**Background**

Hotels want small orders carried to guest rooms without sending staff upstairs. A specialist maker of service robots, selling through dealers, needs a hotel delivery robot. Staff load it and choose a room. It drives there by itself, calls the lift by radio, opens its compartment for the guest and returns to its charging dock. Dealers install it and service it on site.

**Goals**

- Carry 10 kg, and take a box 200 mm wide, 230 mm deep and 200 mm high. Half a litre of spilled drink stays inside.
- Open within 2.5 s of arrival and push on a hand with no more than 40 N. Locked, the compartment resists a 50 N pull at its edge.
- Drive at 1 m/s or faster, and run 6 hours on a charge.
- Climb 1:12 ramps loaded, and cross 13 mm lift and door sills driving forward.
- Show its touch screen between 800 and 1,000 mm above the floor.

**Constraints**

- 2,000 robots a year.
- Fits within a 550 mm circle, so that it can share a lift with guests. No heavier than 55 kg empty.
- Comes to rest within 1 s of the emergency stop being pressed.
- If power fails at full speed, loaded, down a 1:12 ramp, it stops within 0.8 m without tipping, and then holds.
- Stops before an unguarded stair edge, from full speed.
- With a flat battery, one member of staff can push it out of the way without tools.
- A dealer can exchange the battery while the robot stands upright.
- The dock is given. Its two sprung contacts lie one above the other, 24 mm apart, centred 138 mm above the floor. It supplies 6 A.
- Indoor use on carpet, stone and wood, among guests and children.

---

**What the corridor asks of the base**

At the brief's limits the robot weighs 55 kg plus 10 kg, or 638 N. A 1:12 ramp pulls it back with 53 N, and rolling resistance at 2% adds 13 N. On a 170 mm tyre that is 66 × 0.085 / 2 = 2.8 N m a wheel. My own estimate is 48 kg empty, and I use it below unless I say otherwise.

The hard cases are the sill, the power cut and the stair edge. All three depend on how weight is shared between driven tyres and castors.

**Six contacts with the floor**

Two driven wheels on the middle axis let a round robot turn on the spot in a lift. Single castors on the centreline, front and rear, would block the way out for the battery. Four castors at ±111 by ±145 mm leave a lane between them for a pack 102 mm wide.

Six rigid contacts would leave the tyres hanging over any dip, so each wheel slides on two 10 mm posts, 12.5 mm up and down. Each post's spring is drawn down 19 mm at 2.2 N/mm, or 42 N. With the wheel unit's own weight this puts about 130 N on each tyre.

**Slides that lean back**

Upright slides would be simpler. Leaning them 20 degrees to the rear adds tan 20° = 0.36 N of tyre load for each newton of thrust, and takes it off again in braking, which hands that load to the castors.

- Sill: a 75 mm castor meets a 13 mm step with a slope of 1.16. With about 154 N on the front pair, this takes roughly 180 N. The tyres then carry 261 + 65 = 326 N and need a friction of 0.55. Upright slides would need 0.69. The tyres then meet the step themselves with a slope of 0.63, so a slow climb needs that much friction.
- Braking: two 5 N m brakes give 10 / 0.085 = 118 N. Empty, with the centre of mass estimated at 263 mm up and 3.5 mm behind the axle, the rear castors keep (253 × 127 + 471 × 3.5 − 118 × 263) / 290 = about 9.5 N. With upright slides they would lift.

The price is reverse, where the lean unloads the tyres. The robot therefore backs at only 0.25 m/s and takes sills forward.

**Wheels, brakes and a flat battery**

Bought 24 V hub motors give 6 N m rated and 12 N m peak, against 2.8 N m on the ramp. Peak thrust is 24 / 0.085 = 282 N, so grip sets the limit at a sill. At their 135 rpm the robot would do 1.2 m/s, too fast to stop in time on a ramp, so the driver holds them to 1.0 m/s. A spring-applied brake in each motor works whenever power is gone.

Staff can lift the brakes with a button while the battery lives. For a dead battery, two wing knobs in the rear skirt each turn an eccentric under a hook on the wheel carriage. Half a turn hangs the tyre 4.9 mm clear, and the robot rolls on its castors.

**A door that never comes towards the guest**

A drawer brings the load out by 300 mm. With 10 kg in it, a hand leaning on its front with less than 100 N would tip the robot. A door hinged at its side swings a leaf nearly 300 mm wide at the guest. So the door is a curved shell that turns 95 degrees about the robot's own axis, behind the left cheek. The compartment has to stay inside the door's sweep, and still offers a mouth 234 mm wide.

The door hangs by its top ledge from a steel sector on two 6001 bearings. Its foot runs in an acetal rail, and its other corner enters a shoe as it shuts. A 1 N m gearmotor drives it through 20 and 72 teeth: 3.4 N m after losses, at 60 degrees a second. Current is limited to a peak of 5.8 N m, or 5.8 / 0.185 = 31 N at the door's foot.

A spring-thrown bolt locks the sector 91.5 mm from the axis. A 50 N pull along the door's sweep puts 50 × 208 / 91.5 = 114 N on the 8 mm bolt.

**A stack of plates and posts**

The heavy steel stays low: a 6 mm chassis plate, a 3 mm bottom plate under the battery, two folded side plates and a 4 mm base deck. Above it come three 5 mm aluminium decks, the upper two on ten sawn 20 × 20 extrusions, all 249 mm long.

Between base and body a gap 25 mm high runs round the robot, and a lidar hangs into it. Four posts and one cable duct cross the gap and leave about 240 degrees free. A depth camera behind the front slot covers what lies lower. Ultrasonic sensors help at the rear.

**Seeing the stairs in time**

Two range sensors look down through the gap at 24 degrees and meet the floor 650 mm ahead of the front castors. Stopping from 1.0 m/s takes 0.10 m of reaction and 1.00 / (2 × 1.5) = 0.33 m of braking, 0.43 m in all. Six sensors that look straight down guard slow moves.

**Making 2,000 a year**

Covers, door, liner and fascia are moulded in ABS. Skirt and body shell are each split into front and rear halves that draw straight, without slides. Front covers are screwed from inside into heat-set inserts, the skirt also from below, and rear covers from outside through sunk wells.

Plates are laser cut, which suits their many holes at this number. The 18 identical shell brackets come to 36,000 a year and justify a progressive die. Wheel carriages are milled, and posts, hub and spindle turned. Motors, castors, sensors, screen, computer and battery are bought.

**Power and cables**

The pack holds 25.2 V × 30 Ah = 756 Wh. At an average of 110 W that lasts 6.9 h. The emergency stop has two contacts, each with a relay of its own. Either relay cuts the motors' torque and drops both brakes at once.

The motor leads loop from axle to clamp with 165 mm free, to follow the suspension. Every cable that crosses the lidar gap goes through one 34 mm duct at the rear. No cable moves with the door.

**Order of assembly and service**

The base is built round the chassis plate: castors, bottom plate, side plates, wheel units, electronics. The base deck goes on along the lean of the posts, whose tips locate in it. Then follow body frame, liner, door drive, door, head and covers. The battery goes in just before the rear skirt, so nothing is live earlier. It leaves to the rear behind the rear skirt and a padded strap.

**Check against the brief**

- 10 kg and the box: met. The mouth is 234 mm wide and 205 mm high, and the floor about 265 mm deep at the box's width. As a strip 170 mm wide over 270 mm, the 5 mm cargo deck bears 98 × 270 / 4 / (170 × 5² / 6) = 9 N/mm², and yields at about 190.
- Spill: met by calculation; slosh in a sudden stop is to be tested. The lip stands 38 mm above the floor, and a bonded seal lies under each of the four screw heads. In the hardest stop 118 N on 471 N tilts the drink by 1 in 4, on a ramp as on the level. It then reaches 4 × 38 = 152 mm back from the lip, and at a mean width of 200 mm that is 152 × 38 / 2 × 200 = 0.58 litre. A lip 30 mm lower would hold 0.56 litre at rest on the level, but less than 0.1 litre going down 1:12.
- Opening: met by calculation, 95 / 60 = 1.6 s plus the bolt, of 2.5 s.
- Push on a hand: 31 N by calculation; impact to be tested.
- 50 N pull: the bolt is lightly loaded; the door's flex is to be tested.
- Speed: met, 1.0 m/s. The driver's limit is there for the stops below.
- Six hours: met when new, by calculation, up to an average of 756 / 6 = 126 W; the 110 W is to be measured. A pack that has lost 13% falls short and must be exchanged.
- Ramp: met, 2.8 of 6 N m.
- 13 mm sill: to be tested. Taken slowly, it needs a friction of about 0.63.
- Screen: met, 885 to 916 mm.
- 550 mm circle: met, 488 mm, and about 540 mm once widened.
- Mass: 48 kg by estimate, about 52 kg by the model's volumes; to be weighed.
- Emergency stop: missed by 0.01 s down a ramp at 52 kg empty, by calculation; to be tested. Loaded down a 1:12 ramp, brakes that close in 0.05 s need 0.05 + 1.04 / 1.22 = 0.90 s from 1.0 m/s. From 1.2 m/s it would be 0.05 + 1.24 / 1.22 = 1.07 s. If the driver braked first and a timer dropped the brakes after 0.9 s, a driver that failed would make the stop longer than 1 s. At 52 kg empty it would be 0.05 + 1.04 × 62 / (118 − 51) = 1.01 s. Rolling resistance is left out of these sums; at 2% its 12 N would bring the last to 0.05 + 1.04 × 62 / (118 − 51 + 12) = 0.87 s, but stone gives less. So the stop must be timed on stone, at the weighed mass. As 1.01 s is a miss, the robot must also keep to 0.9 m/s down ramps: 0.05 + 0.94 × 62 / (118 − 51) = 0.92 s. The model lacks that limit, and the buyer has yet to say whether 1 m/s is wanted there too.
- Power cut on the ramp: to be tested. (118 − 47) / 58 = 1.2 m/s², so 0.41 m from 1.0 m/s after the brakes close, which leaves them 0.2 s, since it speeds up meanwhile. From 1.2 m/s it would be 0.59 m, and 0.10 s. Holding needs 2.0 of 5 N m. The stop needs a tyre friction of 118 / (261 − 43) = 0.54, and the rear castors keep little load, about 9.5 N when empty; the wider base would make it 30 N.
- Stair edge: met by calculation, to be tested. Loaded and coming down a 1:12 ramp, the stop from 1.0 m/s takes 0.10 + 0.41 = 0.51 m, or 0.56 m at 62 kg, of the 0.65 m that the sensors see ahead, or of 0.62 m with a wider base. From 1.2 m/s it would take 0.12 + 0.59 = 0.71 m.
- Flat battery: to be tested. Jacked up, the robot has no brakes, so it must not be left on a ramp. A label on the rear panel, between the knobs, says so, and that turning both back sets the brakes again.
- Battery exchange: met. With rear skirt and strap off, the 102 mm pack slides out between spacers 105 mm apart and castors that leave 110 mm.
- Dock: the contacts fit, one above the other, 24 mm apart and centred at 138 mm. The pack charges straight from the dock, so its voltage must be asked of the buyer.
- Lift call: a LoRa radio is drawn, to be tried with a lift.
- Floors, guests and children: not shown. Grip is to be measured on carpet, stone and wood. A child can reach the jack knobs and so take a wheel's brake away; they need a flap that staff can open without tools, which isn't drawn yet.

The weakest point is a push at the head. The sprung tyres help to tilt the robot by 12.5 / 127 = 0.1 rad, which moves its centre of mass 26 mm towards the edge. About 471 × (0.124 − 0.026) / 0.9 = 51 N then tips it, empty and with its wheels blocked. The castors already swing within 3 mm of the skirt, so only a wider base would help. The castors must go 30 mm further out, front and rear: 471 × (0.154 − 0.021) / 0.9 = 70 N. Opening the door without power means unscrewing the rear shell, which is a job for staff and not for a guest.

**Next**

The push at the head is still missed, because the model below lacks the wider base. That, the ramp limit, the flap and the tests hold up its release.

1. Widen the base and test the push. The chassis plate, skirt, camera, rear panel and charging contacts move out with the castors, and their places have to be worked out together.
2. Weigh the robot, set its limit for ramps and time the emergency stop on one.
3. Add the flap over the knobs and try the jacks on a ramp.
4. Test a spill in a sudden stop.

design.py (build123d, millimetres) builds the pieces and their assembly, and ends with product, the parts list, where each made piece names the folder of its shop programs. Its other words: bodies: what moves as one, the first standing still; joins: how the copies of a body hold; joints: a tree, each at 0 in the pose drawn; stops: copies that meet at the end of a range; couples: gears, screws, belts and cables; followers: pushed along until they touch; rolls: how it runs on the floor; springs: their two ends; order: each copy with the way it comes from, and how far; show: about six seconds of the product at work; along: threaded on before the wire is fixed; carries: the load of its use; yearly: how many are made in a year; spec: the ratings, loads, sizes and flows of such a product; drives: what moves each axis; tools: tool points with their payload; harnesses: wires and cables with their ends, holds and runs, cut to length. Part 1 of 4:

FILE: design.py
"""Hotel delivery robot: a two-wheeled round base, a waisted body with a turning cargo door, and a screen head."""

from functools import cache
from itertools import cycle
from math import asin, atan2, cos, degrees, hypot, radians, sin, tan

from build123d import *


# ---- Skin. Stations are (radius, height).
WALL, SHELL_WALL, DRAFT, SEAM, LAP, HEAD_GAP = 3, 3.6, 1, 0.3, 3, 1
SKIRT = ((243.5, 15), (244, 55), (241.5, 118), (234, 200), (226, 259))
BODY = ((226.5, 267), (211, 385), (205, 510), (207.5, 620), (216, 735), (222.5, 790), (228.5, 835), (230, 870))
DOOR = ((185, 530), (187.5, 610), (196, 725), (208, 822), (213, 875))
SKIRT_LOW, SKIRT_TOP, SKIRT_EDGE, BODY_LOW = 25, 252, 2, 277
SILL_Z, SILL_R, SILL_SLOPE, SILL_CORNER = 547, 188, 54, 6
CHEEK_ANGLE, CHEEK_TAPER, CHEEK_BLEND = 46.4, 2, 3
DOOR_FOOT, DOOR_HALF, DOOR_TRAVEL, DOOR_GAP, DOOR_PULL = 540, 52, 95, 4, 20  # it opens by turning behind the left cheek
LEDGE_EDGE, LEDGE_Z, LEDGE_R, LEDGE_INNER = (208, 823), 830, 176, 158
BEAD_Z, BEAD_HIGH = 556, 2
EYE_Z, EYE_D, EYE_RING_D, EYE_RING_T, EYE_LAND_Y, EYE_FLOOR_Y, EYE_TILT = 388, 44, 60, 2, -208, -196, 5
EYE_HOLE = 30.5  # for an M30 sensor barrel
SLOT_Z, SLOT, SLOT_FLOOR_Y, WINDOW_T = 115, (92, 34), -226, 1.5
STOP_Z, STOP_FLOOR_Y, STOP_WELL_D = 745, 204, 60  # stop button at the rear
RELEASE_Z, RELEASE_FLOOR_Y, RELEASE_WELL_D, RELEASE_D = 808, 216, 24, 16  # the button that lifts the brakes while it is held
HATCH_Z, HATCH = 160, (94, 102)  # opening for the charging contacts
JACK_Y, JACK_Z, JACK_WELL_D = 156, 144, 60  # wells for the two knobs that jack the drive wheels up
VENT, VENT_PITCH, VENT_SLOTS, VENT_PANEL, VENTS = (46, 4), 9, 6, (62, 56), ((210, 324), (201, 450))
RIB_H, RIB_END, FRONT_RIBS, REAR_RIBS, SKIRT_RIBS = 6, 50, (340, 450, 590, 680, 770), (385, 590, 680), (160, 195)
SCREW_WELL_D, COVER_SLOT, INSERT, INSERT_BOSS_D = 15, (8.5, 5), (5, 8), 9.2  # the slots take up 2 mm of height each way

# ---- Head. Heights are above the seam; the fascia has its own frame.
HEAD_Z, HEAD_TILT, HEAD_R, RIM_R, RIM_H = 845, 4, 229.7, 229, 20.5
FASCIA_Y, FASCIA_H, FASCIA_TILT, FASCIA_R = -8.6, 56.7, 9, 150
CROWN = ((182, -4, 43, 3.8), (207, -1, 30.5, 0.6))  # radius, shift to the rear, height, tilt
SEAT_DEPTH, SEAT_BORE_R, SEAT_TAPER = 12, 130, 10
BAND_R, BAND_END, BAND_CORNER, CHANNEL_H, BAND_PLAY, BAND_END_PLAY = (207, 226), 49, 6, 10, 0.5, 1.5
NOTCH_R, NOTCH_LEAN, NOTCH_CORNER, HEAD_BLEND = 175, 12, 21, 2
LIP_H, LIP_T = 4, 2
GRILLE_ROWS, GRILLE_HOLES, GRILLE_D, GRILLE_X, GRILLE_PITCH, GRILLE_Y = 6, 25, 2, 160.5, (8, 5), -1
SCREEN, SCREEN_BEVEL, SCREEN_BLEND = (220, 138), 5, 4
WELL_Y, WELL_D, WELL_DEPTH, WELL_BLEND = 122, 48, 15, 1
MIC_Y, MIC_PITCH, PINHOLE_D = -118, 35, 3
MICS = [((k - 1.5) * MIC_PITCH, MIC_Y) for k in range(4)]
LIGHT_PINHOLE, SIDE_PINHOLE = (0, -93), (134, -48)

# ---- Frame: underside and thickness of each plate
TRAY_Z, TRAY_T, TRAY_R = 28, 3, 205
CHASSIS_Z, CHASSIS_T, CHASSIS_R, CHASSIS_FLAT = 96, 6, 236, 15  # the flat clears the camera's recess
BASE_Z, BASE_T, BASE_R = 248, 4, 222.5  # the skirts close round its edge
DECK_T, UPRIGHT_L, UPRIGHT_W = 5, 249, 20
WAIST_Z, WAIST_R, CARGO_R, TOP_R = 279, 219, 186, 176
TRAY_TOP, CHASSIS_TOP, BASE_TOP, WAIST_TOP = TRAY_Z + TRAY_T, CHASSIS_Z + CHASSIS_T, BASE_Z + BASE_T, WAIST_Z + DECK_T
CARGO_Z = WAIST_TOP + UPRIGHT_L
CARGO_TOP = CARGO_Z + DECK_T
TOP_Z = CARGO_TOP + UPRIGHT_L
TOP_TOP = TOP_Z + DECK_T
SIDE_X, SIDE_T, SIDE_L, SIDE_FLANGE, FLANGE_X = 116, 3, 250, 28, 98
SHEET_T, BRACKET_W, BRACKET_FOOT, BRACKET_HOLES, BRACKET_EYE = 2, 20, 38, (16, 30), 28
CHEEK_BRACKET_W, CHEEK_EYE, CHEEK_SLOT = 12, 13, (7, 4.5)
LUG_X, LUG_Y, LUG_W = 30, 222, 20
DUCT_AT, DUCT_D, DUCT_SPIGOT, DUCT_BORE = (0, 140), 44, 40, 34
CARRIER_Z, CARRIER_T, CARRIER_R, CARRIER_ARMS, CARRIER_FOLD, CARRIER_EAR = 841, 5, (80, 140), (420, 122), 63, (170, 22)
EAR_SLOT = (6, 4.5)  # the slots point at the head's axis, so the cover stays centred however it shrinks
LINER_HALF, LINER_R, LINER_DRAFT, LINER_LIP, ROOF_T, VALANCE_R, VALANCE_TOP = 127, 178, 2.5, 41, 2.5, 180.5, 820  # the lip keeps a spill in while braking
LINER_SEAL = (7, 4.5, 1)  # under the heads of the screws in the liner's floor
CLEAR = {3: 3.4, 4: 4.5, 5: 5.5, 6: 6.6}  # clearance holes; a hole of the nominal size is tapped
STANDOFF_HOLE, CLINCH_HOLE, CLINCH_HOLE_M6, STANDOFF_L, BASE_STANDOFF_L, PCB_T = 4.2, 5.4, 8.7, 10, 14, 1.6
GAP_SPIGOT = (9, 3)

# ---- Running gear
WHEEL_D, WHEEL_W, TRACK = 170, 45, 360
AXLE_Z, AXLE_D, AXLE_FLATS = WHEEL_D / 2, 16, 13
# The slides lean to the rear like a fork: thrust presses the tyres down for a sill, and braking hands their load to the castors.
RAKE, RISE = 20, 12.5
TRAVEL = RISE / cos(radians(RAKE))
CARRIAGE_X, CARRIAGE_T, CARRIAGE_H, CARRIAGE_LOW, CARRIAGE_ARCH = 131.5, 25, 75, 54, (58, 25)
CARRIAGE_TOP = CARRIAGE_LOW + CARRIAGE_H
GUIDE_Y, CARRIAGE_ENDS = 55, (-70, 82)  # at the axle's height
LAND_W, LAND_DIP = 36, 4.5  # the faces round each bore's ends, square to it
LOW_LAND, TOP_LAND = CARRIAGE_LOW + LAND_DIP, CARRIAGE_TOP - LAND_DIP
BORE_L = (TOP_LAND - LOW_LAND) / cos(radians(RAKE))
GUIDE_D, GUIDE_L, GUIDE_PILOT, GUIDE_THREAD = 10, 228, 7.9, (158, 210)  # M10 between these lengths from the foot
GUIDE_SLOT, GUIDE_SCREW_SLOT = (10.1, 8.1), (14, 12)  # in the base deck for its tip, and in the bottom plate for its screw
FOOT_W, FOOT_L, FOOT_EYE, FOOT_HOLE = 34, 24, 18, (9, 16)
BUSH, THIN_NUT = (19, 29), (16, 5)  # LM10UU and ISO 4035 M10
CAP_L, CAP_T, CAP_SCREW_Y = 54, 10, 17
CLAMP_SCREW, CLAMP_REACH, CLAMP_BORE, CLAMP_T = (-100, 185), 11, 6.6, 1.2  # for the motor's lead
SPRING_D, SPRING_WIRE, SPRING_COILS, SPRING_FITTED, SPRING_FREE = 21, 2, 11, 70, 89
SEAT_FLANGE, SEAT_SPIGOT, SEAT_BORE, BUFFER = (24, 3), (16.2, 11), 10.3, (20, 25)
SPRING_STACK = SPRING_FITTED + 2 * SEAT_FLANGE[1]
BUMP_Y, BUMP_Z, BUFFER_ANGLE_HOLE = 30, CARRIAGE_TOP + RISE + BUFFER[1], (11, 23)
# Half a turn of a knob takes its cam past centre under a hook on the carriage; the tyre then hangs clear, and the robot rolls on its castors.
CAM_Y, CAM_T, CAM_R, CAM_THROW, CAM_FLAT, CAM_PAST, JACK_TURN = 128, 4, 22.5, 5, 9, 10, 180
HOOK_T, HOOK_Z, HOOK_END_Y, HOOK_HOLES, HOOK_THREAD = 4, JACK_Z + CAM_R, 138, (22, 47), 10
JACK_W, JACK_FOOT, JACK_HOLE = 64, 27, (22, 18)
JACK_BARREL, JACK_FLATS, JACK_SQUARE, JACK_WING = (22, 20), 20, 8, (50, 8, 30)  # a cabinet latch: M22 with flats, and an 8 mm square
CASTER_D, CASTER_W, CASTER_TRAIL, CASTER_PLATE, CASTER_PITCH, CASTER_PLATE_T, CASTER_ROOM = 75, 25, 18, 62, 48, 2.5, 118

# ---- Door drive
SECTOR_T, SECTOR_R, SECTOR_HALF, SECTOR_RIM_HALF, DOOR_SCREW_R = 3, 172, 36, 47, 165
SECTOR_Z = LEDGE_Z - WALL - SECTOR_T
BEARING = (12, 28, 8)  # 6001
BEARING_Z = SECTOR_Z - 2 * BEARING[2]
PULLEY_Z, PULLEY_W, BELT_W, BELT_T, BELT_PITCH, SMALL_TEETH, LARGE_TEETH = 801, 12, 9, 1.3, 3, 20, 72
HUB_PILOT, HUB_D, SPINDLE_FOOT = 36, 58, (44, 4)
HUB_L, HUB_BORE = SECTOR_Z - PULLEY_Z, BEARING[1] - 3
MOTOR_AT, MOTOR_PILOT, MOTOR_SLOT = (-160, 0), 12, 3  # the slots tighten the belt
POST_R, POST_D, SLEEVE_D, SLEEVE_L = 120, 14, 20, 40
LATCH_AT, LATCH_STROKE, LATCH_FOOT = (0, -91.5), 6, 19
BOLT_HOLE, BOLT_CAP, BOLT_ROOM, BOLT_CAP_HOLE = 10, (30, 7), 3.5, 10  # the cap keeps wires off the bolt's tip
RAIL_R, RAIL_SLOT, RAIL_T = (172.5, 195), (181.5, 186), 6  # the door's foot runs in the slot with 0.7 on each side
RAIL_ANGLES, SHOE_ANGLES = (48, 149, 152), (-48, -53.5, -60)  # mouth, end of the slot, end


def polar(r, angle):
    """A point at an angle from the front, toward the right."""
    return r * sin(radians(angle)), -r * cos(radians(angle))


def corners(x, y, at=(0, 0)):
    return [(at[0] + i * x, at[1] + j * y) for j in (-1, 1) for i in (-1, 1)]


def pair(x, y):
    return [(-x, y), (x, y)]


def slope(angle):
    return tan(radians(angle))


def raked(y, z):
    """Where a line along the slides, which passes y at the axle's height, reaches the height z."""
    return y + (z - AXLE_Z) * slope(RAKE)


# ---- Hole patterns and the places of the units
CASTERS = corners(111, 145)
CASTER_HOLES = [p for at in CASTERS for p in corners(CASTER_PITCH / 2, CASTER_PITCH / 2, at)]
SIDE_HOLES_Y, GAP_POST_Y = (-60, 0, 60), 95
SIDE_HOLES = [p for y in SIDE_HOLES_Y for p in pair(FLANGE_X, y)]
GAP_POSTS, CARRIAGES = corners(FLANGE_X, GAP_POST_Y), pair(CARRIAGE_X, 0)
GUIDE_POSTS = [(x, y) for x, _ in CARRIAGES for y in (-GUIDE_Y, GUIDE_Y)]
BUMP_BUFFERS, REBOUND_BUFFERS = pair(CARRIAGE_X, BUMP_Y), pair(CARRIAGE_X, raked(0, AXLE_Z - RISE))
BUFFER_ANGLE_BOLTS = [(BUMP_Y + y, BUMP_Z + z) for y, z in pair(*BUFFER_ANGLE_HOLE)]
TRAY_SPACERS = corners(60.5, 60) + pair(38, -189)  # four guide the battery, two stop it
REAR_UPRIGHT = (-40, 153)
LOWER_UPRIGHTS, UPPER_UPRIGHTS = [*corners(135, 85), (-64, 142)], [*corners(151, 50), REAR_UPRIGHT]
LINER_HOLES, ROOF_HOLES = corners(90, 95), corners(105, 40)
STOP_ANGLE = SECTOR_HALF + degrees(asin(SLEEVE_D / 2 / POST_R))
HEAD_POSTS = [polar(POST_R, a) for a in (-STOP_ANGLE, DOOR_TRAVEL + STOP_ANGLE, 228)]
DOOR_SCREWS = [polar(DOOR_SCREW_R, 21 * k) for k in range(-2, 3)]
HUB_SCREWS, SPINDLE_SCREWS = [polar(23.5, 45 + 90 * k) for k in range(4)], [polar(15.5, 120 * k) for k in range(3)]
MOTOR_SCREWS = [polar(15.5, 90 * k) for k in range(4)]  # face of a 37 mm gear motor: M3 on a 31 mm circle
RAIL_SCREWS, SHOE_SCREWS = ([polar((edge + slot) / 2, a) for a in angles for edge, slot in zip(RAIL_R, RAIL_SLOT)] for angles in ((52, 90, 135), (-56,)))
END_SWITCHES, SWITCH_FOOT = [polar(85, 6 - SECTOR_HALF), polar(85, DOOR_TRAVEL + SECTOR_HALF - 6)], 13
BATTERY_Y, BATTERY, PLUG_WINDOW_Y, PLUG_WINDOW = 4, (102, 370, 62), 167, (80, 38)  # the pack slides out to the rear
STRAP, STRAP_T, PAD, PAD_T = (146, 36), 3, (90, 30), 10
STRAP_Y, STRAP_Z = BATTERY_Y + BATTERY[1] / 2 + 0.7 * PAD_T, CHASSIS_Z - BRACKET_EYE  # the strap squeezes the pad by 3
DRIVER_AT, DRIVER, DRIVER_HOLES = (0, -112), (126, 76, 30), (69, 28)
COMPUTER_AT, COMPUTER, COMPUTER_HOLES = (0, -25), (124, 110, 45), (68, 40)
RADIO_AT, LIFT_RADIO_AT, RADIO, RADIO_HOLE = (172, 0), (-172, 0), (46, 70, 22), 41
LIDAR_AT, LIDAR_D, LIDAR_HOLES = (0, -165), 60, (31, 31)
DROP_SENSORS, DROP_HOLE = pair(74, -203) + pair(72, 210) + pair(174, -122), 13  # at the front rim, at the rear rim, and ahead of the drive wheels
# The edge sensors look out through the lidar gap, at the floor 650 ahead of the front castors.
EDGE_AT, EDGE_YAW, EDGE_DIP, EDGE_SENSOR, EDGE_HOLE, EDGE_EYE = (57, -118), 15, 24, (30, 15, 16), 19, 17
EDGE_FEET, EDGE_WINDOW_Y, EDGE_WINDOW = pair(14, 17), -50, (28, 42)
UNIT_FOOT = 2  # thickness of the bought units' mounting flanges
CAMERA_Y, CAMERA_PITCH, CAMERA_FEET = -195, 45, pair(20, -177)
PANEL_Y, PANEL_W, PANEL_TOP, PANEL_FEET = 219, 102, 216, pair(40, 203)
CONTACT_Z, CONTACT, CONTACT_PITCH, CONTACT_SCREW_X, HOLDER, HOLDER_SCREW_X = 138, (64, 12, 3), 24, 24, (84, 52, 14), 34
CONTACT_SINK, CONTACT_NUT = 6.72, (5.5, 2.4)  # ISO 10642 and ISO 4032, M3
TERMINAL_X, TERMINAL_L, TERMINAL_ROOM = -13, 6, 7.5  # the lead is clamped to a brass pillar on the contact, with no plastic in the stack
SWITCH_Z, SONAR_X, SONAR_D = 190, 31, 16
KNOB_LABEL_Z, KNOB_LABEL = 172, (84, 13, 0.3)  # on the rear panel, between the two jack knobs
FAN_Y, FAN_W, FAN_T, FAN_PITCH, FAN_FEET = 188, 60, 15, 50, pair(20, 204)
GLOW_R, GLOW_LEAD, GLOW_GAP = (227, 235), polar(231, -32), 17
POWER_AT, POWER_PCB, POWER_PROP = (0, 87), (170, 110), (48, 20)
CONTROL_AT, CONTROL_PCB = (0, -15), (110, 64)
DOOR_PCB_AT, DOOR_PCB = (0, 96), (84, 56)
HEAD_PCB_AT, HEAD_PCB = (62, 0), (76, 70)
MIC_PCB_AT, MIC_PCB, MIC_BOSSES, MIC_PCB_DEPTH = (0, -105), (116, 34), pair(36, -97), 7.5
PCB_MARGIN, PCB_SPAN = 4.5, 100
MIC_SEAL, MIC_SEAL_HOLE = (116, 10, 6), 6  # the board squeezes it by a quarter against the fascia
PANEL, TAPE_T, TAPE_SQUEEZED, SCREEN_BOSSES = (234, 150, 6), 1.5, 1, corners(80, 84)
GASKET_WINDOW = (SCREEN[0] - 3, SCREEN[1] - 3, 1)
PANEL_BOX_AT, PANEL_BOX = (-58, 0), (76, 84, 20)
SCREEN_DEPTH = WALL + TAPE_SQUEEZED + PANEL[2]
FASCIA_BOSSES = [polar(140, a) for a in (40, 90, 140, 220, 270, 320)]
TOP_CAMERA_BOSSES, TOP_CAMERA_DEPTH = pair(24, 98), 24
BAND_LEAD = polar(sum(BAND_R) / 2, 128)
SPEAKER_X, SPEAKER, SPEAKER_EAR, SPEAKER_H = 172, (30, 120, 15), 69, 22

# Shell brackets: (x, y of the outer face, z of the deck's face, 1 standing or -1 hanging)
FRONT_SKIRT_BRACKETS = [(x, y, BASE_Z, -1) for x, y in pair(175, -118)]
REAR_SKIRT_BRACKETS = [(x, y, BASE_Z, -1) for x, y in pair(125, 172)] + [(x, y, CHASSIS_TOP, 1) for x, y in pair(176, 137)]
FRONT_SHELL_BRACKETS = [(x, y, WAIST_TOP, 1) for x, y in pair(112, -162)] + [(x, y, CARGO_Z, -1) for x, y in pair(112, -143)]
REAR_SHELL_BRACKETS = ([(x, y, WAIST_TOP, 1) for x, y in pair(90, 175)] + [(x, y, CARGO_Z, -1) for x, y in pair(90, 158)]
                       + [(x, y, TOP_TOP, 1) for x, y in pair(70, 168)])
STRAP_BRACKETS = [(x, y, CHASSIS_Z, -1) for x, y in pair(63, STRAP_Y)]
CHEEK_BRACKETS = [(x, y, CARRIER_Z, -1) for x, y in pair(203.5, -70)]  # they hold the tops of the cheeks, outside the door's sweep

HEAD = Pos(0, 0, HEAD_Z) * Rot(HEAD_TILT, 0, 0)
SEAT = Pos(0, FASCIA_Y, FASCIA_H) * Rot(FASCIA_TILT, 0, 0)
FASCIA = HEAD * SEAT
LEAN = Rot(-RAKE, 0, 0)
FOOT_SEAT = Pos(0, 0, SIDE_T / 2) * LEAN * Pos(0, -FOOT_EYE, SIDE_T / 2)
GUIDE_Z = TRAY_TOP + FOOT_SEAT.position.Z
POST_FEET = [(x, raked(y, GUIDE_Z) - FOOT_SEAT.position.Y) for x, y in GUIDE_POSTS]
HOOK_Y = raked(CARRIAGE_ENDS[1], CARRIAGE_TOP)
HOOK_SEAT, HOOK_SCREWS = LEAN * Rot(-90, 0, 0), [(0, down) for down in HOOK_HOLES]  # the carriage's rear end, from its top edge
EYE = Pos(0, EYE_LAND_Y, EYE_Z) * Rot(90 - EYE_TILT, 0, 0)
EDGES = [Pos(s * EDGE_AT[0], EDGE_AT[1]) * Rot(0, 0, s * EDGE_YAW) for s in (-1, 1)]
EDGE_SEAT = Pos(0, 0, SHEET_T / 2) * Rot(90 + EDGE_DIP, 0, 0) * Pos(0, EDGE_EYE, SHEET_T / 2)
EARS = [Pos(0, way * CARRIER_FOLD, CARRIER_T / 2) * Rot(HEAD_TILT, 0, 0) * Pos(x, way * CARRIER_EAR[1], CARRIER_T / 2) for x, way in corners(CARRIER_EAR[0], 1)]
HEAD_BOSSES = [(HEAD.inverse() * Pos(0, 0, CARRIER_Z) * ear).position for ear in EARS]
FRONT, REAR, CUT = -1, 1, Mode.SUBTRACT
FLOOR = (Align.CENTER, Align.CENTER, Align.MIN)


# ======== Features that many pieces share. They work on the part or sketch that is being built.

def facing(way, x, y, z):
    """A plane that looks to the front or to the rear."""
    return Plane((x, y, z), x_dir=(-way, 0, 0), z_dir=(0, way, 0))


def rounds(d, low, high, at=((0, 0),), on=Plane.XY, taper=0, mode=Mode.ADD):
    """Round bosses or holes, d across at low; they widen upward by the taper."""
    with Locations([on.location * Pos(x, y, low) for x, y in at]):
        if taper:
            Cone(d / 2, d / 2 + (high - low) * slope(taper), high - low, align=FLOOR, mode=mode)
        else:
            Cylinder(d / 2, high - low, align=FLOOR, mode=mode)


def blocks(size, low, high, at=((0, 0),), on=Plane.XY, mode=Mode.ADD):
    """Square pads or pockets."""
    with Locations([on.location * Pos(x, y, low) for x, y in at]):
        Box(size[0], size[1], high - low, align=FLOOR, mode=mode)


def holes(d, at):
    with Locations(at):
        Circle(d / 2, mode=CUT)


def screw_bosses(screw, length, at, on):
    """Cored bosses for thread-forming screws, from their free end on the plane to the wall."""
    rounds(2 * screw, 0, length, at, on, taper=DRAFT)
    rounds(0.8 * screw, 0, length - 2, at, on, taper=-0.5, mode=CUT)


def turned(*outline):
    """A solid of revolution about Z from its half section."""
    with BuildPart() as part:
        with BuildSketch(Plane.XZ):
            Polygon(*outline, align=None)
        revolve(axis=Axis.Z)
    return part.part


@cache
def vase(stations, inset, way):
    """The smooth solid of revolution through the stations, made smaller by the inset."""
    points = [(r - inset, z) for r, z in stations]
    with BuildPart() as part:
        with BuildSketch(Plane.XZ.rotated((0, 0, -90 * way))):
            with BuildLine():
                Spline(*points)
                Polyline(points[-1], (0, points[-1][1]), (0, points[0][1]), points[0])
            make_face()
        revolve(axis=Axis.Z)
    return part.part


def drafted_box(size, corner, depth, on, draft, grown=0):
    """A rounded pocket from its floor on the plane outward; grown, it includes its wall."""
    with BuildPart() as part:
        for z in (-grown, depth):
            more = grown + z * slope(draft)
            with BuildSketch(on.offset(z)):
                RectangleRounded(size[0] + 2 * more, size[1] + 2 * more, corner + more)
        loft(ruled=True)
    return part.part


def wedge(start, end, shift=0, mode=Mode.ADD):
    """A sector between two angles from the front, its tip shifted to the rear."""
    rim = [polar(400, start + (end - start) * k / 4) for k in range(5)]
    Polygon(*[(x, y + shift) for x, y in [(0, 0), *rim]], align=None, mode=mode)


# ======== Shells. Each *_form is the solid under the skin, at a depth that is a share of the wall.

def bracket_eye(bracket):
    x, y, z, up = bracket
    return x, y, z + up * (CHEEK_EYE if bracket in CHEEK_BRACKETS else BRACKET_EYE)


def screw_wells(brackets, share):
    """Sunk seats for the rear covers' screws"""
    for bracket in brackets:
        rounds(SCREW_WELL_D + 5 * share, WALL * (1 - share), 70, on=facing(REAR, *bracket_eye(bracket)), taper=DRAFT, mode=CUT)


def screw_slots(brackets):
    """Upright slots in the floors of the wells"""
    with BuildPart() as part:
        with BuildSketch(*[facing(REAR, *bracket_eye(bracket)) for bracket in brackets]):
            SlotOverall(*COVER_SLOT, rotation=90)
        extrude(amount=WALL)
    return part.part


def inner_bosses(stations, wall, brackets):
    """Bosses for M4 heat-set inserts, which reach from a front cover to its brackets"""
    with BuildPart() as part:
        for bracket in brackets:
            rounds(INSERT_BOSS_D, 0, 50, on=facing(FRONT, *bracket_eye(bracket)), taper=DRAFT)
            rounds(INSERT[0], 0, 50, on=facing(FRONT, *bracket_eye(bracket)), taper=-0.25, mode=CUT)
        add(vase(stations, wall - 0.5, FRONT), mode=Mode.INTERSECT)
    return part.part


def radius_at(stations, z):
    return Edge.make_spline([Vector(p) for p in stations]).find_intersection_points(Axis((0, z, 0), (1, 0, 0)))[0].X


def ribs(stations, wall, way, levels):
    """Level ribs inside a cover, which end short of the side seams"""
    with BuildPart() as part:
        for z in levels:
            r, root, tip = radius_at(stations, z) - wall, 0.3 * wall, 0.2 * wall
            add(turned((r - RIB_H, z - tip), (r + 0.5, z - root), (r + 0.5, z + root), (r - RIB_H, z + tip)))
        split(bisect_by=facing(way, 0, way * RIB_END, 0))
    return part.part


def lapped_edge(stations, wall, way):
    """What is cut away at the side seams: the front half keeps a tongue, the rear half gets a rebate."""
    with BuildPart() as part:
        if way == FRONT:
            blocks((600, 2000), 0, 300, on=facing(REAR, 0, 0, 0))
            add(vase(stations, wall / 2 + 0.15, way), mode=CUT)
            blocks((600, 2000), LAP, 300, on=facing(REAR, 0, 0, 0))
        else:
            blocks((600, 2000), -300, LAP + SEAM, on=facing(REAR, 0, 0, 0))
            add(vase(stations, wall / 2 - 0.15, way), mode=Mode.INTERSECT)
            blocks((600, 2000), -300, SEAM, on=facing(REAR, 0, 0, 0))
    return part.part


def doorway(grown):
    """The recess between the cheeks and above the sill."""
    sill = SILL_Z - grown / cos(radians(SILL_SLOPE))
    with BuildPart() as part:
        for z in (470, 900):
            with BuildSketch(Plane.XY.offset(z)):
                wedge(-CHEEK_ANGLE, CHEEK_ANGLE, grown / sin(radians(CHEEK_ANGLE)) + (z - LEDGE_Z) * slope(CHEEK_TAPER))
        loft(ruled=True)
        inner, outer = [(r, sill - (r - SILL_R) * slope(SILL_SLOPE)) for r in (170, 250)]
        add(turned((0, outer[1]), outer, inner, (0, inner[1])), mode=CUT)
        fillet([part.edges().sort_by_distance((*polar(SILL_R, s * CHEEK_ANGLE), sill))[0] for s in (-1, 1)], SILL_CORNER + grown)
    return part.part


@cache
def front_shell_form(share):
    inset = share * SHELL_WALL
    with BuildPart() as part:
        add(vase(BODY, inset, FRONT))
        add(doorway(inset), mode=CUT)
        if not share:  # cheeks and sill blend into the skin
            fillet([e for e in part.edges() if BODY_LOW < (e @ 0.5).Z < LEDGE_Z and hypot((e @ 0.5).X, (e @ 0.5).Y) > SILL_R + 10], CHEEK_BLEND)
        rounds(EYE_RING_D + 0.6 + 2 * inset, -inset, 15, on=Plane(EYE), taper=10, mode=CUT)
        rounds(EYE_D - 1 + 2 * inset, -inset, 20, on=facing(FRONT, 0, EYE_FLOOR_Y, EYE_Z), taper=2, mode=CUT)
        if share:
            add(vase(DOOR, -DOOR_GAP, FRONT))
    return part.part


def make_front_shell():
    with BuildPart() as part:
        add(front_shell_form(0))
        add(front_shell_form(1), mode=CUT)
        add(lapped_edge(BODY, SHELL_WALL, FRONT), mode=CUT)
        split(bisect_by=Plane.XY.offset(BODY_LOW))
        split(bisect_by=Plane(HEAD).offset(-HEAD_GAP), keep=Keep.BOTTOM)
        add(inner_bosses(BODY, SHELL_WALL, FRONT_SHELL_BRACKETS + CHEEK_BRACKETS))
        add(ribs(BODY, SHELL_WALL, FRONT, FRONT_RIBS) - doorway(SHELL_WALL - 0.5))
        rounds(EYE_HOLE, -SHELL_WALL - 1, 1, on=facing(FRONT, 0, EYE_FLOOR_Y, EYE_Z), mode=CUT)
    return part.part


@cache
def rear_shell_form(share):
    inset = share * SHELL_WALL
    with BuildPart() as part:
        add(vase(BODY, inset, REAR))
        screw_wells(REAR_SHELL_BRACKETS, share)
        rounds(STOP_WELL_D + 1.5 * inset, -inset, 25, on=facing(REAR, 0, STOP_FLOOR_Y, STOP_Z), taper=20, mode=CUT)
        rounds(RELEASE_WELL_D + 1.7 * inset, -inset, 15, on=facing(REAR, 0, RELEASE_FLOOR_Y, RELEASE_Z), taper=10, mode=CUT)
        for y, z in VENTS:
            add(drafted_box(VENT_PANEL, 5, 20, facing(REAR, 0, y, z), 5, inset), mode=CUT)
    return part.part


def make_rear_shell():
    with BuildPart() as part:
        add(rear_shell_form(0))
        add(rear_shell_form(1), mode=CUT)
        add(lapped_edge(BODY, SHELL_WALL, REAR), mode=CUT)
        split(bisect_by=Plane.XY.offset(BODY_LOW))
        split(bisect_by=Plane(HEAD).offset(-HEAD_GAP), keep=Keep.BOTTOM)
        add(ribs(BODY, SHELL_WALL, REAR, REAR_RIBS))
        add(screw_slots(REAR_SHELL_BRACKETS), mode=CUT)
        rounds(RELEASE_D + 0.2, -SHELL_WALL - 1, 1, on=facing(REAR, 0, RELEASE_FLOOR_Y, RELEASE_Z), mode=CUT)
        rounds(22.3, -SHELL_WALL - 1, 1, on=facing(REAR, 0, STOP_FLOOR_Y, STOP_Z), mode=CUT)  # IEC 60947-5-1 panel hole
        with BuildSketch(*[facing(REAR, 0, y, z) for y, z in VENTS]):
            with GridLocations(VENT_PITCH, 0, VENT_SLOTS, 1):
                SlotOverall(*VENT, rotation=90)
        extrude(amount=-SHELL_WALL, mode=CUT)
    return part.part


@cache
def front_skirt_form(share):
    with BuildPart() as part:
        add(vase(SKIRT, share * WALL, FRONT))
        add(drafted_box(SLOT, 10, 25, facing(FRONT, 0, SLOT_FLOOR_Y, SLOT_Z), 2, share * WALL), mode=CUT)
    return part.part


@cache
def rear_skirt_form(share):
    with BuildPart() as part:
        add(vase(SKIRT, share * WALL, REAR))
        screw_wells(REAR_SKIRT_BRACKETS, share)
        size = [side + 2 * share * WALL for side in HATCH]
        add(drafted_box(size, 6 + share * WALL, 30, facing(REAR, 0, PANEL_Y + (1 if share else 0), HATCH_Z), 2), mode=CUT)
        rounds(JACK_WELL_D + 2 * share * WALL, 1 if share else 0, 70, pair(CARRIAGE_X, 0), facing(REAR, 0, JACK_Y, JACK_Z), taper=2, mode=CUT)
    return part.part


def skirt_lugs():
    """They lie under the front of the bottom plate"""
    with BuildPart() as part:
        for x in (-LUG_X, LUG_X):
            for reach, low, width in ((-8, SKIRT_LOW + 0.6, LUG_W), (25, SKIRT_LOW + 0.3, LUG_W + 2)):
                high = TRAY_Z + (reach - 8) * slope(0.5)
                with BuildSketch(facing(FRONT, x, -LUG_Y - reach, (low + high) / 2)):
                    Rectangle(width, high - low)
            loft(ruled=True)
        add(vase(SKIRT, WALL - 0.5, FRONT), mode=Mode.INTERSECT)
        with BuildSketch(Plane.XY.offset(SKIRT_LOW)):
            for x in (-LUG_X, LUG_X):
                Polygon(*[(x + u, -LUG_Y - v) for u, v in ((-2.2, 3), (2.2, 3), (2.7, -9), (-2.7, -9))], align=None)
        extrude(amount=5, mode=CUT)
    return part.part


def skirt_half(form, way):
    with BuildPart() as part:
        add(form(0))
        split(bisect_by=Plane.XY.offset(SKIRT_LOW))
        fillet(part.edges().sort_by(Axis.Z)[0], SKIRT_EDGE)
        add(form(1), mode=CUT)
        split(bisect_by=Plane.XY.offset(SKIRT_TOP), keep=Keep.BOTTOM)
        add(lapped_edge(SKIRT, WALL, way), mode=CUT)
        add(ribs(SKIRT, WALL, way, SKIRT_RIBS) & form(0.5))
    return part.part


def make_front_skirt():
    with BuildPart() as part:
        add(skirt_half(front_skirt_form, FRONT))
        add(skirt_lugs())
        add(inner_bosses(SKIRT, WALL, FRONT_SKIRT_BRACKETS))
        with BuildSketch(facing(FRONT, 0, SLOT_FLOOR_Y, SLOT_Z)):
            RectangleRounded(SLOT[0] - 10, SLOT[1] - 10, 5)
        extrude(amount=-WALL, mode=CUT)
    return part.part


def make_rear_skirt():
    with BuildPart() as part:
        add(skirt_half(rear_skirt_form, REAR))
        add(screw_slots(REAR_SKIRT_BRACKETS), mode=CUT)
    return part.part


@cache
def door_form(share):
    inset, fall = share * WALL, (LEDGE_Z - LEDGE_EDGE[1]) / (LEDGE_EDGE[0] - LEDGE_R)
    top = LEDGE_Z - inset
    with BuildPart() as part:
        add(vase(DOOR, inset, FRONT))
        add(turned((0, 500), (LEDGE_R + 50, 500), (LEDGE_R + 50, top - 50 * fall), (LEDGE_R, top), (0, top)).rotate(Axis.Z, 90), mode=Mode.INTERSECT)
        fillet(part.edges().filter_by_position(Axis.Z, LEDGE_EDGE[1] - 4, LEDGE_EDGE[1] + 1), 2.5 - share)
    return part.part


def door_bead(share=0):
    foot = DOOR[0][0] - share * WALL
    return turned((foot - 1, BEAD_Z - 9), (foot + BEAD_HIGH, BEAD_Z - 5), (foot + BEAD_HIGH, BEAD_Z), (foot - 1, BEAD_Z + 5))


def door_moulding():
    with BuildPart() as part:
        add(door_form(0))
        add(door_bead())
        add(door_form(1), mode=CUT)
        add(door_bead(1), mode=CUT)
        with BuildSketch(Plane.XY.offset(DOOR_FOOT)):
            wedge(-DOOR_HALF, DOOR_HALF)
            Circle(LEDGE_INNER, mode=CUT)
        extrude(amount=300, mode=Mode.INTERSECT)
        r = DOOR[0][0] - WALL  # the foot is bevelled along the mould's pull
        add(turned((r, DOOR_FOOT - 1), (r + 6, DOOR_FOOT - 1), (r + 6, DOOR_FOOT + 6 * slope(DOOR_PULL)), (r, DOOR_FOOT)), mode=CUT)
    return part.part


def make_door():
    with BuildPart() as part:
        add(door_moulding())
        rounds(CLEAR[3], LEDGE_Z - WALL, LEDGE_Z, DOOR_SCREWS, mode=CUT)  # under the head
    return part.part


def make_sensor_ring():
    with BuildPart() as part:
        with BuildSketch():
            Circle(EYE_RING_D / 2)
            Circle(EYE_D / 2, mode=CUT)
        extrude(amount=EYE_RING_T)
    return part.part


def make_camera_window():
    with BuildPart() as part:
        with BuildSketch():
            RectangleRounded(SLOT[0] - 1, SLOT[1] - 1, 9.5)
        extrude(amount=WINDOW_T)
    return part.part


# ======== Head, in the frame of its seam

@cache
def dome(inset):
    """The crown from the rim up to the fascia, on the head's side wall."""
    drop = 1.15 * inset
    with BuildPart() as part:
        with BuildSketch(Plane.XY.offset(RIM_H - 6 - drop)):
            Circle(RIM_R + 12)
        for r, y, h, tilt in CROWN[::-1]:
            with BuildSketch(Pos(0, y, h - drop) * Rot(tilt, 0, 0)):
                Circle(r)
        with BuildSketch(Pos(0, 0, -drop) * SEAT):
            Circle(FASCIA_R + 1)
        loft()
        extrude(part.faces().sort_by(Axis.Z)[0], amount=40)
        rounds(2 * (HEAD_R - inset) + 20 * (HEAD_R - RIM_R) / RIM_H, -10, 100, taper=-degrees(atan2(HEAD_R - RIM_R, RIM_H)), mode=Mode.INTERSECT)
    return part.part


def notch(grown):
    """The bay over the door."""
    with BuildPart() as part:
        for h in (-12, 50):
            with BuildSketch(Plane.XY.offset(h)) as bay:
                wedge(-CHEEK_ANGLE, CHEEK_ANGLE, (grown + h * slope(1.5)) / sin(radians(CHEEK_ANGLE)))
                Circle(NOTCH_R - grown - h * slope(NOTCH_LEAN), mode=CUT)
                fillet(bay.vertices().sort_by_distance((0, 0, 0))[:2], NOTCH_CORNER + grown)
        loft(ruled=True)
    return part.part


def horseshoe(grown, low, high, draft, short=0):
    """The light's channel, widened by grown at its floor, and less short at each end."""
    with BuildPart() as part:
        for h in (low, high):
            more = grown + (h - CHANNEL_H) * slope(draft)
            with BuildSketch(Plane.XY.offset(h)) as band:
                with Locations(Rot(0, 0, -90)):
                    Circle(BAND_R[1] + more)
                    Circle(BAND_R[0] - more, mode=CUT)
                wedge(-BAND_END, BAND_END, (short - more) / sin(radians(BAND_END)), mode=CUT)
                fillet(band.vertices(), BAND_CORNER + more)
        loft(ruled=True)
    return part.part


def fascia_seat(grown):
    """The sunk cone that takes the fascia."""
    r = FASCIA_R + 0.6 + grown
    return SEAT * turned((0, -SEAT_DEPTH - grown), (r - (SEAT_DEPTH + grown) * slope(SEAT_TAPER), -SEAT_DEPTH - grown), (r + 5 * slope(SEAT_TAPER), 5), (0, 5))


@cache
def head_form(share):
    inset = share * WALL
    with BuildPart() as part:
        add(dome(inset))
        add(notch(inset), mode=CUT)
        if not share:  # the crown blends into the rim and the bay, and the bay's two horns are rounded
            crown = part.faces().filter_by(GeomType.BSPLINE).sort_by(SortBy.AREA)[-1]
            horns = [part.edges().sort_by(lambda e: (e @ 0.5 - polar(HEAD_R, a) - (0, 0, 5)).length)[0] for a in (-CHEEK_ANGLE, CHEEK_ANGLE)]
            fillet([e for e in crown.edges() if max((e @ 0).Z, (e @ 1).Z) < FASCIA_H - 5] + horns, HEAD_BLEND)
        add(horseshoe(0.7 * inset, CHANNEL_H - inset, 45, DRAFT), mode=CUT)
        add(fascia_seat(inset), mode=CUT)
    return part.part


def grille_holes():
    rows = [GRILLE_X + k * GRILLE_PITCH[0] for k in range(GRILLE_ROWS)]
    steps = [(k - GRILLE_HOLES // 2) * GRILLE_PITCH[1] for k in range(GRILLE_HOLES)]
    return [p for r in rows for s in steps for p in pair(r * cos(s / r), GRILLE_Y + r * sin(s / r))]


def under_seat(points):
    """Where points of the fascia lie in the middle of the seat's floor, seen along the head's axis."""
    return [tuple((SEAT * Pos(x, y, -SEAT_DEPTH - WALL / 2)).position)[:2] for x, y in points]


def head_blank():
    """The head cover without its grilles."""
    lip_r = HEAD_R - SHELL_WALL - 2.2
    with BuildPart() as lip:  # it backs the shells' top edge
        add(turned((lip_r - LIP_T + 0.3, -LIP_H), (lip_r - 0.2, -LIP_H), (lip_r, CHANNEL_H - 2), (lip_r - LIP_T, CHANNEL_H - 2)))
        with BuildSketch():
            wedge(-BAND_END - 3, BAND_END + 3)
        extrude(amount=20, both=True, mode=CUT)
    with BuildPart() as bosses:
        for at in HEAD_BOSSES:
            rounds(INSERT_BOSS_D, at.Z, 60, [(at.X, at.Y)], taper=DRAFT)
        rounds(5.8, SPEAKER_H, 60, corners(SPEAKER_X, SPEAKER_EAR), taper=DRAFT)
        add(dome(WALL - 0.5), mode=Mode.INTERSECT)
        for at in HEAD_BOSSES:
            rounds(INSERT[0], at.Z, 60, [(at.X, at.Y)], taper=-0.25, mode=CUT)
        rounds(2.3, SPEAKER_H, 60, corners(SPEAKER_X, SPEAKER_EAR), taper=-0.5, mode=CUT)
    with BuildPart() as part:
        add(head_form(0))
        add(head_form(1), mode=CUT)
        split(bisect_by=Plane.XY)
        add([lip.part, bosses.part])
        rounds(2 * SEAT_BORE_R, 0, 75, under_seat([(0, 0)]), mode=CUT)
        rounds(WELL_D + 3, 0, 75, under_seat([(0, WELL_Y)]), mode=CUT)
        rounds(12, 0, CHANNEL_H + 1, [BAND_LEAD], mode=CUT)
        rounds(3.8, 0, 70, under_seat(FASCIA_BOSSES), mode=CUT)
    return part.part


def make_head_cover():
    with BuildPart() as part:
        add(head_blank())
        rounds(GRILLE_D, 25, 75, grille_holes(), mode=CUT)
    return part.part


@cache
def light_band_form(share):
    with BuildPart() as part:
        add(horseshoe(-BAND_PLAY - 2.2 * share, CHANNEL_H - 2 * share, 45, -0.75, BAND_END_PLAY - BAND_PLAY))
        add(dome(2.2 * share - 0.3), mode=Mode.INTERSECT)
    return part.part


def make_light_band():
    with BuildPart() as part:
        add(light_band_form(0))
        add(light_band_form(1), mode=CUT)
    return part.part


def fascia_well(grown):
    return Pos(0, WELL_Y) * turned((0, -WELL_DEPTH - grown), (WELL_D / 2 - 1.5 + grown, -WELL_DEPTH - grown), (WELL_D / 2 + grown, -grown), (0, -grown))


def make_fascia():
    with BuildPart() as part:
        add(turned((0, -WALL), (FASCIA_R - WALL * slope(DRAFT), -WALL), (FASCIA_R, 0), (0, 0)))
        add(fascia_well(2))
        add(fascia_well(0), mode=CUT)
        rounds(18, -WELL_DEPTH - 2, -WELL_DEPTH, [(0, WELL_Y)], mode=CUT)  # for the lens
        for z, more in ((-2, 0), (0, SCREEN_BEVEL)):
            with BuildSketch(Plane.XY.offset(z)):
                RectangleRounded(SCREEN[0] + 2 * more, SCREEN[1] + 2 * more, 1 + more)
        loft(ruled=True, mode=CUT)
        with BuildSketch():
            RectangleRounded(*SCREEN, 1)
        extrude(amount=-WALL, mode=CUT)
        for k, blend in enumerate((WELL_BLEND, SCREEN_BLEND)):  # the well and the bevel blend into the face
            fillet(part.faces().sort_by(Axis.Z)[-1].inner_wires().sort_by(SortBy.LENGTH)[k].edges(), blend)
        rounds(PINHOLE_D, -WALL, 0, [*MICS, LIGHT_PINHOLE, SIDE_PINHOLE], mode=CUT)
        for screw, depth, at in ((2.9, SEAT_DEPTH, FASCIA_BOSSES), (2.9, SCREEN_DEPTH, SCREEN_BOSSES),
                                 (2.2, MIC_PCB_DEPTH, MIC_BOSSES), (2.9, TOP_CAMERA_DEPTH, TOP_CAMERA_BOSSES)):
            screw_bosses(screw, depth, at, Plane.XY.offset(-depth))
    return part.part


def make_well_window():
    with BuildPart() as part:
        rounds(WELL_D - 3.6, 0, WINDOW_T)
    return part.part


# ======== Inner mouldings

LINER_H = UPRIGHT_L - ROOF_T - SEAM
CONTACT_SCREWS = corners(CONTACT_SCREW_X, CONTACT_PITCH / 2)
TERMINALS = [(TERMINAL_X, way * CONTACT_PITCH / 2) for way in (-1, 1)]


def compartment_outline(grown, front_r):
    """Three flat walls and a round front."""
    with BuildSketch() as outline:
        with Locations((0, -50)):
            Rectangle(2 * (LINER_HALF + grown), 2 * (LINER_HALF + grown) + 100)
        fillet(outline.vertices().group_by(Axis.Y)[-1], 40 + grown)
        Circle(front_r, mode=Mode.INTERSECT)
        fillet(outline.vertices().group_by(Axis.Y)[0], 8 + grown)
    return outline.sketch


@cache
def liner_form(share):
    with BuildPart() as part:
        for z in (share * WALL, LINER_H + 5 * share):
            grown = z * slope(LINER_DRAFT) - share * WALL
            with BuildSketch(Plane.XY.offset(z)):
                add(compartment_outline(grown, LINER_R + grown))
        loft(ruled=True)
    return part.part


def liner_mouth():
    with BuildPart() as part:
        with BuildSketch(Plane.XZ.offset(100)) as mouth:
            Polygon((-117, LINER_LIP), (117, LINER_LIP), (125, LINER_H + 5), (-125, LINER_H + 5), align=None)
            fillet(mouth.vertices().group_by(Axis.Y)[0], 8)
        extrude(amount=100)
    return part.part


def make_liner():
    with BuildPart() as part:
        add(liner_form(0))
        add(liner_form(1), mode=CUT)
        add(liner_mouth(), mode=CUT)
        rounds(CLEAR[4], 0, WALL, LINER_HOLES, mode=CUT)
    return part.part


def make_liner_roof():
    """The ceiling, with a valance that hides the door drive."""
    high, r = VALANCE_TOP - TOP_Z + ROOF_T, VALANCE_R - 0.5
    with BuildPart() as part:
        add(turned((r - 2.8, ROOF_T), (r, ROOF_T), (r - 0.5, high), (r - 2.3, high)))
        with BuildSketch():
            wedge(-CHEEK_ANGLE, CHEEK_ANGLE)
        extrude(amount=high, mode=Mode.INTERSECT)
        extrude(compartment_outline(LINER_H * slope(LINER_DRAFT), VALANCE_R), ROOF_T)
        rounds(CLEAR[4], 0, ROOF_T, ROOF_HOLES, mode=CUT)
        rounds(11, 0, ROOF_T, HEAD_POSTS, mode=CUT)
    return part.part


def holder_form(share):
    size = [side - 2 * share * WALL for side in HOLDER]
    return drafted_box(size, 6 - share * WALL, HOLDER[2] - share * (WALL - 1), Plane((0, 0, HOLDER[2] - share * WALL), x_dir=(1, 0, 0), z_dir=(0, 0, -1)), DRAFT)


def make_contact_holder():
    with BuildPart() as part:
        add(holder_form(0))
        add(holder_form(1), mode=CUT)
        screw_bosses(2.9, HOLDER[2] - 0.5, pair(HOLDER_SCREW_X, 0), Plane.XY)
        floor = HOLDER[2] - WALL
        rounds(10, floor - 1.5, floor, CONTACT_SCREWS, taper=2 * DRAFT)
        with BuildSketch(Plane.XY.offset(floor)):  # pockets that keep the nuts from turning
            with Locations(CONTACT_SCREWS):
                RegularPolygon(CONTACT_NUT[0] / 2 + 0.1, 6, major_radius=False)
        extrude(amount=-2, taper=-DRAFT, mode=CUT)
        rounds(CLEAR[3], floor, HOLDER[2], CONTACT_SCREWS, mode=CUT)
        rounds(TERMINAL_ROOM, floor, HOLDER[2], TERMINALS, mode=CUT)
    return part.part


# ======== Plates and bent sheet

def bracket_holes(brackets, z):
    return [(x, y - reach * (1 if y > 0 else -1)) for x, y, level, _ in brackets if level == z for reach in BRACKET_HOLES]


def board_holes(size, at=(0, 0)):
    x, y = size[0] / 2 - PCB_MARGIN, size[1] / 2 - PCB_MARGIN
    return corners(x, y, at) + (beside([at], 0, y) if size[0] > PCB_SPAN else [])


def beside(points, x, y):
    """Two holes for each point, one to each side of it."""
    return [(u + way * x, v + way * y) for u, v in points for way in (-1, 1)]


SKIRT_BRACKETS, SHELL_BRACKETS = FRONT_SKIRT_BRACKETS + REAR_SKIRT_BRACKETS, FRONT_SHELL_BRACKETS + REAR_SHELL_BRACKETS
BRACKETS = SKIRT_BRACKETS + SHELL_BRACKETS + STRAP_BRACKETS
POWER_HOLES = [*board_holes(POWER_PCB), POWER_PROP]
BASE_BOARDS = [(POWER_AT[0] + x, POWER_AT[1] + y) for x, y in POWER_HOLES] + board_holes(CONTROL_PCB, CONTROL_AT)
SENSOR_FEET = [tuple((edge * Pos(foot)).position)[:2] for edge in EDGES for foot in EDGE_FEET]
DROP_FEET, RADIO_FEET = beside(DROP_SENSORS, DROP_HOLE, 0), beside([RADIO_AT, LIFT_RADIO_AT], 0, RADIO_HOLE)
SWITCH_FEET, LATCH_FEET = beside(END_SWITCHES, 0, SWITCH_FOOT), beside([LATCH_AT], LATCH_FOOT, 0)
FOOT_SCREWS = [(x + u, y + v) for x, y in POST_FEET for u, v in pair(*FOOT_HOLE)]
JACK_FEET, BOLT_CAP_SCREWS = beside(pair(CARRIAGE_X, JACK_Y - JACK_HOLE[1]), JACK_HOLE[0], 0), beside([LATCH_AT], BOLT_CAP_HOLE, 0)
MOTOR_FEET = [(MOTOR_AT[0] + x, y) for x, y in MOTOR_SCREWS]


def folded(t, *middle):
    """The section of a bent sheet from its middle line; the inside radius is one thickness."""
    points = [Vector(p) for p in middle]
    ways = [(b - a).normalized() for a, b in zip(points, points[1:])]
    lefts = [Vector(-w.Y, w.X) for w in (ways[0], *ways, ways[-1])]
    mitres = [(a + b) * (t / 2 / (1 + a.dot(b))) for a, b in zip(lefts, lefts[1:])]
    with BuildSketch() as section:
        Polygon(*[p - m for p, m in zip(points, mitres)], *[p + m for p, m in zip(points, mitres)][::-1], align=None)
        for p, m, a, b in zip(points[1:], mitres[1:], ways, ways[1:]):
            inward = m if a.cross(b).Z > 0 else -m
            fillet(section.vertices().sort_by_distance(p + inward)[0], t)
            fillet(section.vertices().sort_by_distance(p - inward)[0], 2 * t)
    return section.sketch


def guide_slots(size, z):
    """Slots where the guide posts' axes cross a plate whose middle is at this height."""
    with Locations([(x, raked(y, z)) for x, y in GUIDE_POSTS]):
        SlotOverall(*size, rotation=90, mode=CUT)

def make_bottom_plate():
    with BuildPart() as part:
        with BuildSketch() as outline:
            Circle(TRAY_R)
            Rectangle(2 * LUG_X + 24, LUG_Y + 9, align=(Align.CENTER, Align.MAX))
            holes(CASTER_ROOM, CASTERS)
            with Locations(pair(TRACK / 2 + 20, 0)):
                Rectangle(100, 300, mode=CUT)
            fillet(outline.vertices(), 3)
            holes(CLEAR[6], TRAY_SPACERS + REBOUND_BUFFERS)
            holes(CLEAR[4], FOOT_SCREWS)
            guide_slots(GUIDE_SCREW_SLOT, TRAY_Z + TRAY_T / 2)
            holes(CLINCH_HOLE, pair(LUG_X, -LUG_Y))
            holes(12, beside(REBOUND_BUFFERS, 0, CAP_SCREW_Y))  # the axle caps' screws come out through these while the wheels hang
        extrude(amount=TRAY_T)
    return part.part


def flatted(r):
    """A disc with the chassis plate's flat at the front."""
    with BuildSketch() as disc:
        with Locations(Rot(0, 0, -90)):
            Circle(r)
        with Locations((0, -r)):
            Rectangle(2 * r, 2 * CHASSIS_FLAT, mode=CUT)
        fillet(disc.vertices(), r / 3)
    return disc.sketch


def make_chassis_plate():
    with BuildSketch() as wheel_room:  # with a bay at the front for the motor's lead
        for s in (-1, 1):
            Polygon(*[(s * x, y) for x, y in ((SIDE_X + 1, -110), (152, -110), (152, -90), (207, -90), (207, 98), (SIDE_X + 1, 98))][::s], align=None)
        fillet(wheel_room.vertices(), 8)
    with BuildPart() as part:
        with BuildSketch():
            add(flatted(CHASSIS_R))
            add(wheel_room.sketch, mode=CUT)
            with Locations((0, PLUG_WINDOW_Y)):
                RectangleRounded(*PLUG_WINDOW, 8, mode=CUT)
            with Locations(Pos(GLOW_LEAD) * Rot(0, 0, degrees(atan2(GLOW_LEAD[1], GLOW_LEAD[0]))) * Pos(5, 0)):
                SlotOverall(19, 9, mode=CUT)
            holes(12, DROP_SENSORS)
            holes(CLEAR[6], TRAY_SPACERS)
            holes(6, SIDE_HOLES)
            holes(5, CASTER_HOLES + JACK_FEET)
            holes(STANDOFF_HOLE, BASE_BOARDS)
            holes(4, corners(*DRIVER_HOLES, DRIVER_AT) + CAMERA_FEET + PANEL_FEET + bracket_holes(BRACKETS, CHASSIS_Z) + bracket_holes(BRACKETS, CHASSIS_TOP))
            holes(3, DROP_FEET)
        extrude(amount=CHASSIS_T)
    return part.part


def make_side_plate():
    """A channel; its back is x = 0 and it stands on z = 0."""
    high, t = BASE_Z - CHASSIS_TOP, SIDE_T
    web = Plane.YZ.shift_origin((0, 0, -CHASSIS_TOP))
    with BuildPart() as part:
        extrude(Plane.XZ * folded(t, (-SIDE_FLANGE, t / 2), (-t / 2, t / 2), (-t / 2, high - t / 2), (-SIDE_FLANGE, high - t / 2)), SIDE_L / 2, both=True)
        rounds(CLEAR[6], 0, t, [(FLANGE_X - SIDE_X, y) for y in SIDE_HOLES_Y], mode=CUT)
        rounds(9, high - t, high, [(FLANGE_X - SIDE_X, y) for y in SIDE_HOLES_Y], mode=CUT)  # the screwdriver passes these
        rounds(CLINCH_HOLE_M6, high - t, high, beside([(FLANGE_X - SIDE_X, 0)], 0, GAP_POST_Y), mode=CUT)
        rounds(CLINCH_HOLE_M6, -t, 0, [p for bolt in BUFFER_ANGLE_BOLTS for p in pair(*bolt)], web, mode=CUT)  # one plate serves both sides
        rounds(3, -t, 0, pair(*CLAMP_SCREW), web, mode=CUT)
    return part.part


def angle_section(t, foot, leg):
    return folded(t, (foot, t / 2), (t / 2, t / 2), (t / 2, leg))


def make_buffer_angle():
    with BuildPart() as part:
        extrude(Plane.XZ * angle_section(SIDE_T, 28, BUFFER_ANGLE_HOLE[1] + 10), BUFFER_ANGLE_HOLE[0] + 10, both=True)
        rounds(CLEAR[6], 0, SIDE_T, [(CARRIAGE_X - SIDE_X, 0)], mode=CUT)
        rounds(CLEAR[6], 0, SIDE_T, pair(*BUFFER_ANGLE_HOLE), Plane.YZ, mode=CUT)
    return part.part


def make_post_foot():
    """Its tab rises to the front by the rake, and a guide post stands on it."""
    t, tab = SIDE_T, FOOT_EYE + 10
    section = folded(t, (FOOT_L, t / 2), (0, t / 2), (-tab * cos(radians(RAKE)), t / 2 + tab * sin(radians(RAKE))))
    with BuildPart() as part:
        extrude(Plane.YZ * section, FOOT_W / 2, both=True)
        rounds(4, 0, t, pair(*FOOT_HOLE), mode=CUT)
        rounds(CLEAR[6], -t - 1, 1, on=Plane(FOOT_SEAT), mode=CUT)
    return part.part


def make_jack_hook():
    """It rises from the carriage's rear end, whose top edge is its origin, to a level ledge over the cam."""
    t, high, down = HOOK_T, HOOK_Z + HOOK_T / 2 - CARRIAGE_TOP, HOOK_HOLES[1] + 8
    knee = t / 2 / cos(radians(RAKE)) + high * slope(RAKE)
    heel = (HOOK_SEAT * Pos(0, down, t / 2)).position
    with BuildPart() as part:
        extrude(Plane.YZ * folded(t, (heel.Y, heel.Z), (knee, high), (HOOK_END_Y - HOOK_Y, high)), CARRIAGE_T / 2, both=True)
        rounds(CLEAR[5], -1, t + 1, HOOK_SCREWS, Plane(HOOK_SEAT), mode=CUT)
    return part.part


def make_jack_bracket():
    """Its outer face is y = 0, and closes the well in the skirt."""
    eye = JACK_Z - CHASSIS_TOP
    with BuildPart() as part:
        extrude(Plane.YZ.rotated((0, 0, 180)) * angle_section(SIDE_T, JACK_FOOT, eye + JACK_W / 2), JACK_W / 2, both=True)
        fillet(part.edges().filter_by(Axis.Y).group_by(Axis.Z)[-1], 20)
        rounds(CLEAR[5], 0, SIDE_T, pair(JACK_HOLE[0], -JACK_HOLE[1]), mode=CUT)
        with BuildSketch(Plane.XZ.shift_origin((0, 0, eye))):  # the usual cut-out of a cabinet latch, 22.5 by 20.2
            Circle(JACK_BARREL[0] / 2 + 0.25)
            Rectangle(JACK_FLATS + 0.2, JACK_W, mode=Mode.INTERSECT)
        extrude(amount=SIDE_T, mode=CUT)
    return part.part


def make_jack_cam():
    """An eccentric disc; its flat leaves the hook room to droop."""
    with BuildPart() as part:
        with BuildSketch() as outline:
            with Locations(Pos(polar(CAM_THROW, CAM_PAST)) * Rot(0, 0, 90)):
                Circle(CAM_R)
            with Locations((0, CAM_FLAT + CAM_R)):
                Rectangle(4 * CAM_R, 2 * CAM_R, mode=CUT)
            fillet(outline.vertices(), 4)
            Rectangle(JACK_SQUARE + 0.15, JACK_SQUARE + 0.15, mode=CUT)
        extrude(amount=CAM_T)
    return part.part


def make_axle_cap():
    with BuildPart() as part:
        with BuildSketch():
            RectangleRounded(CARRIAGE_T, CAP_L, 3)
            holes(CLEAR[6], beside([(0, 0)], 0, CAP_SCREW_Y))
        extrude(amount=CAP_T)
    return part.part


def make_battery_strap():
    with BuildPart() as part:
        with BuildSketch():
            RectangleRounded(*STRAP, 6)
            holes(CLEAR[4], [(bracket[0], 0) for bracket in STRAP_BRACKETS])
        extrude(amount=STRAP_T)
    return part.part


def make_battery_pad():
    with BuildPart() as part:
        with BuildSketch():
            RectangleRounded(*PAD, 3)
        extrude(amount=PAD_T)
    return part.part


def make_shell_bracket():
    """Its outer face is y = 0 and its foot points to -y."""
    with BuildPart() as part:
        extrude(Plane.YZ.rotated((0, 0, 180)) * angle_section(SHEET_T, BRACKET_FOOT, BRACKET_EYE + 9), BRACKET_W / 2, both=True)
        rounds(CLEAR[4], 0, SHEET_T, [(0, -reach) for reach in BRACKET_HOLES], mode=CUT)
        rounds(CLINCH_HOLE, 0, SHEET_T, [(0, BRACKET_EYE)], Plane.XZ, mode=CUT)
    return part.part
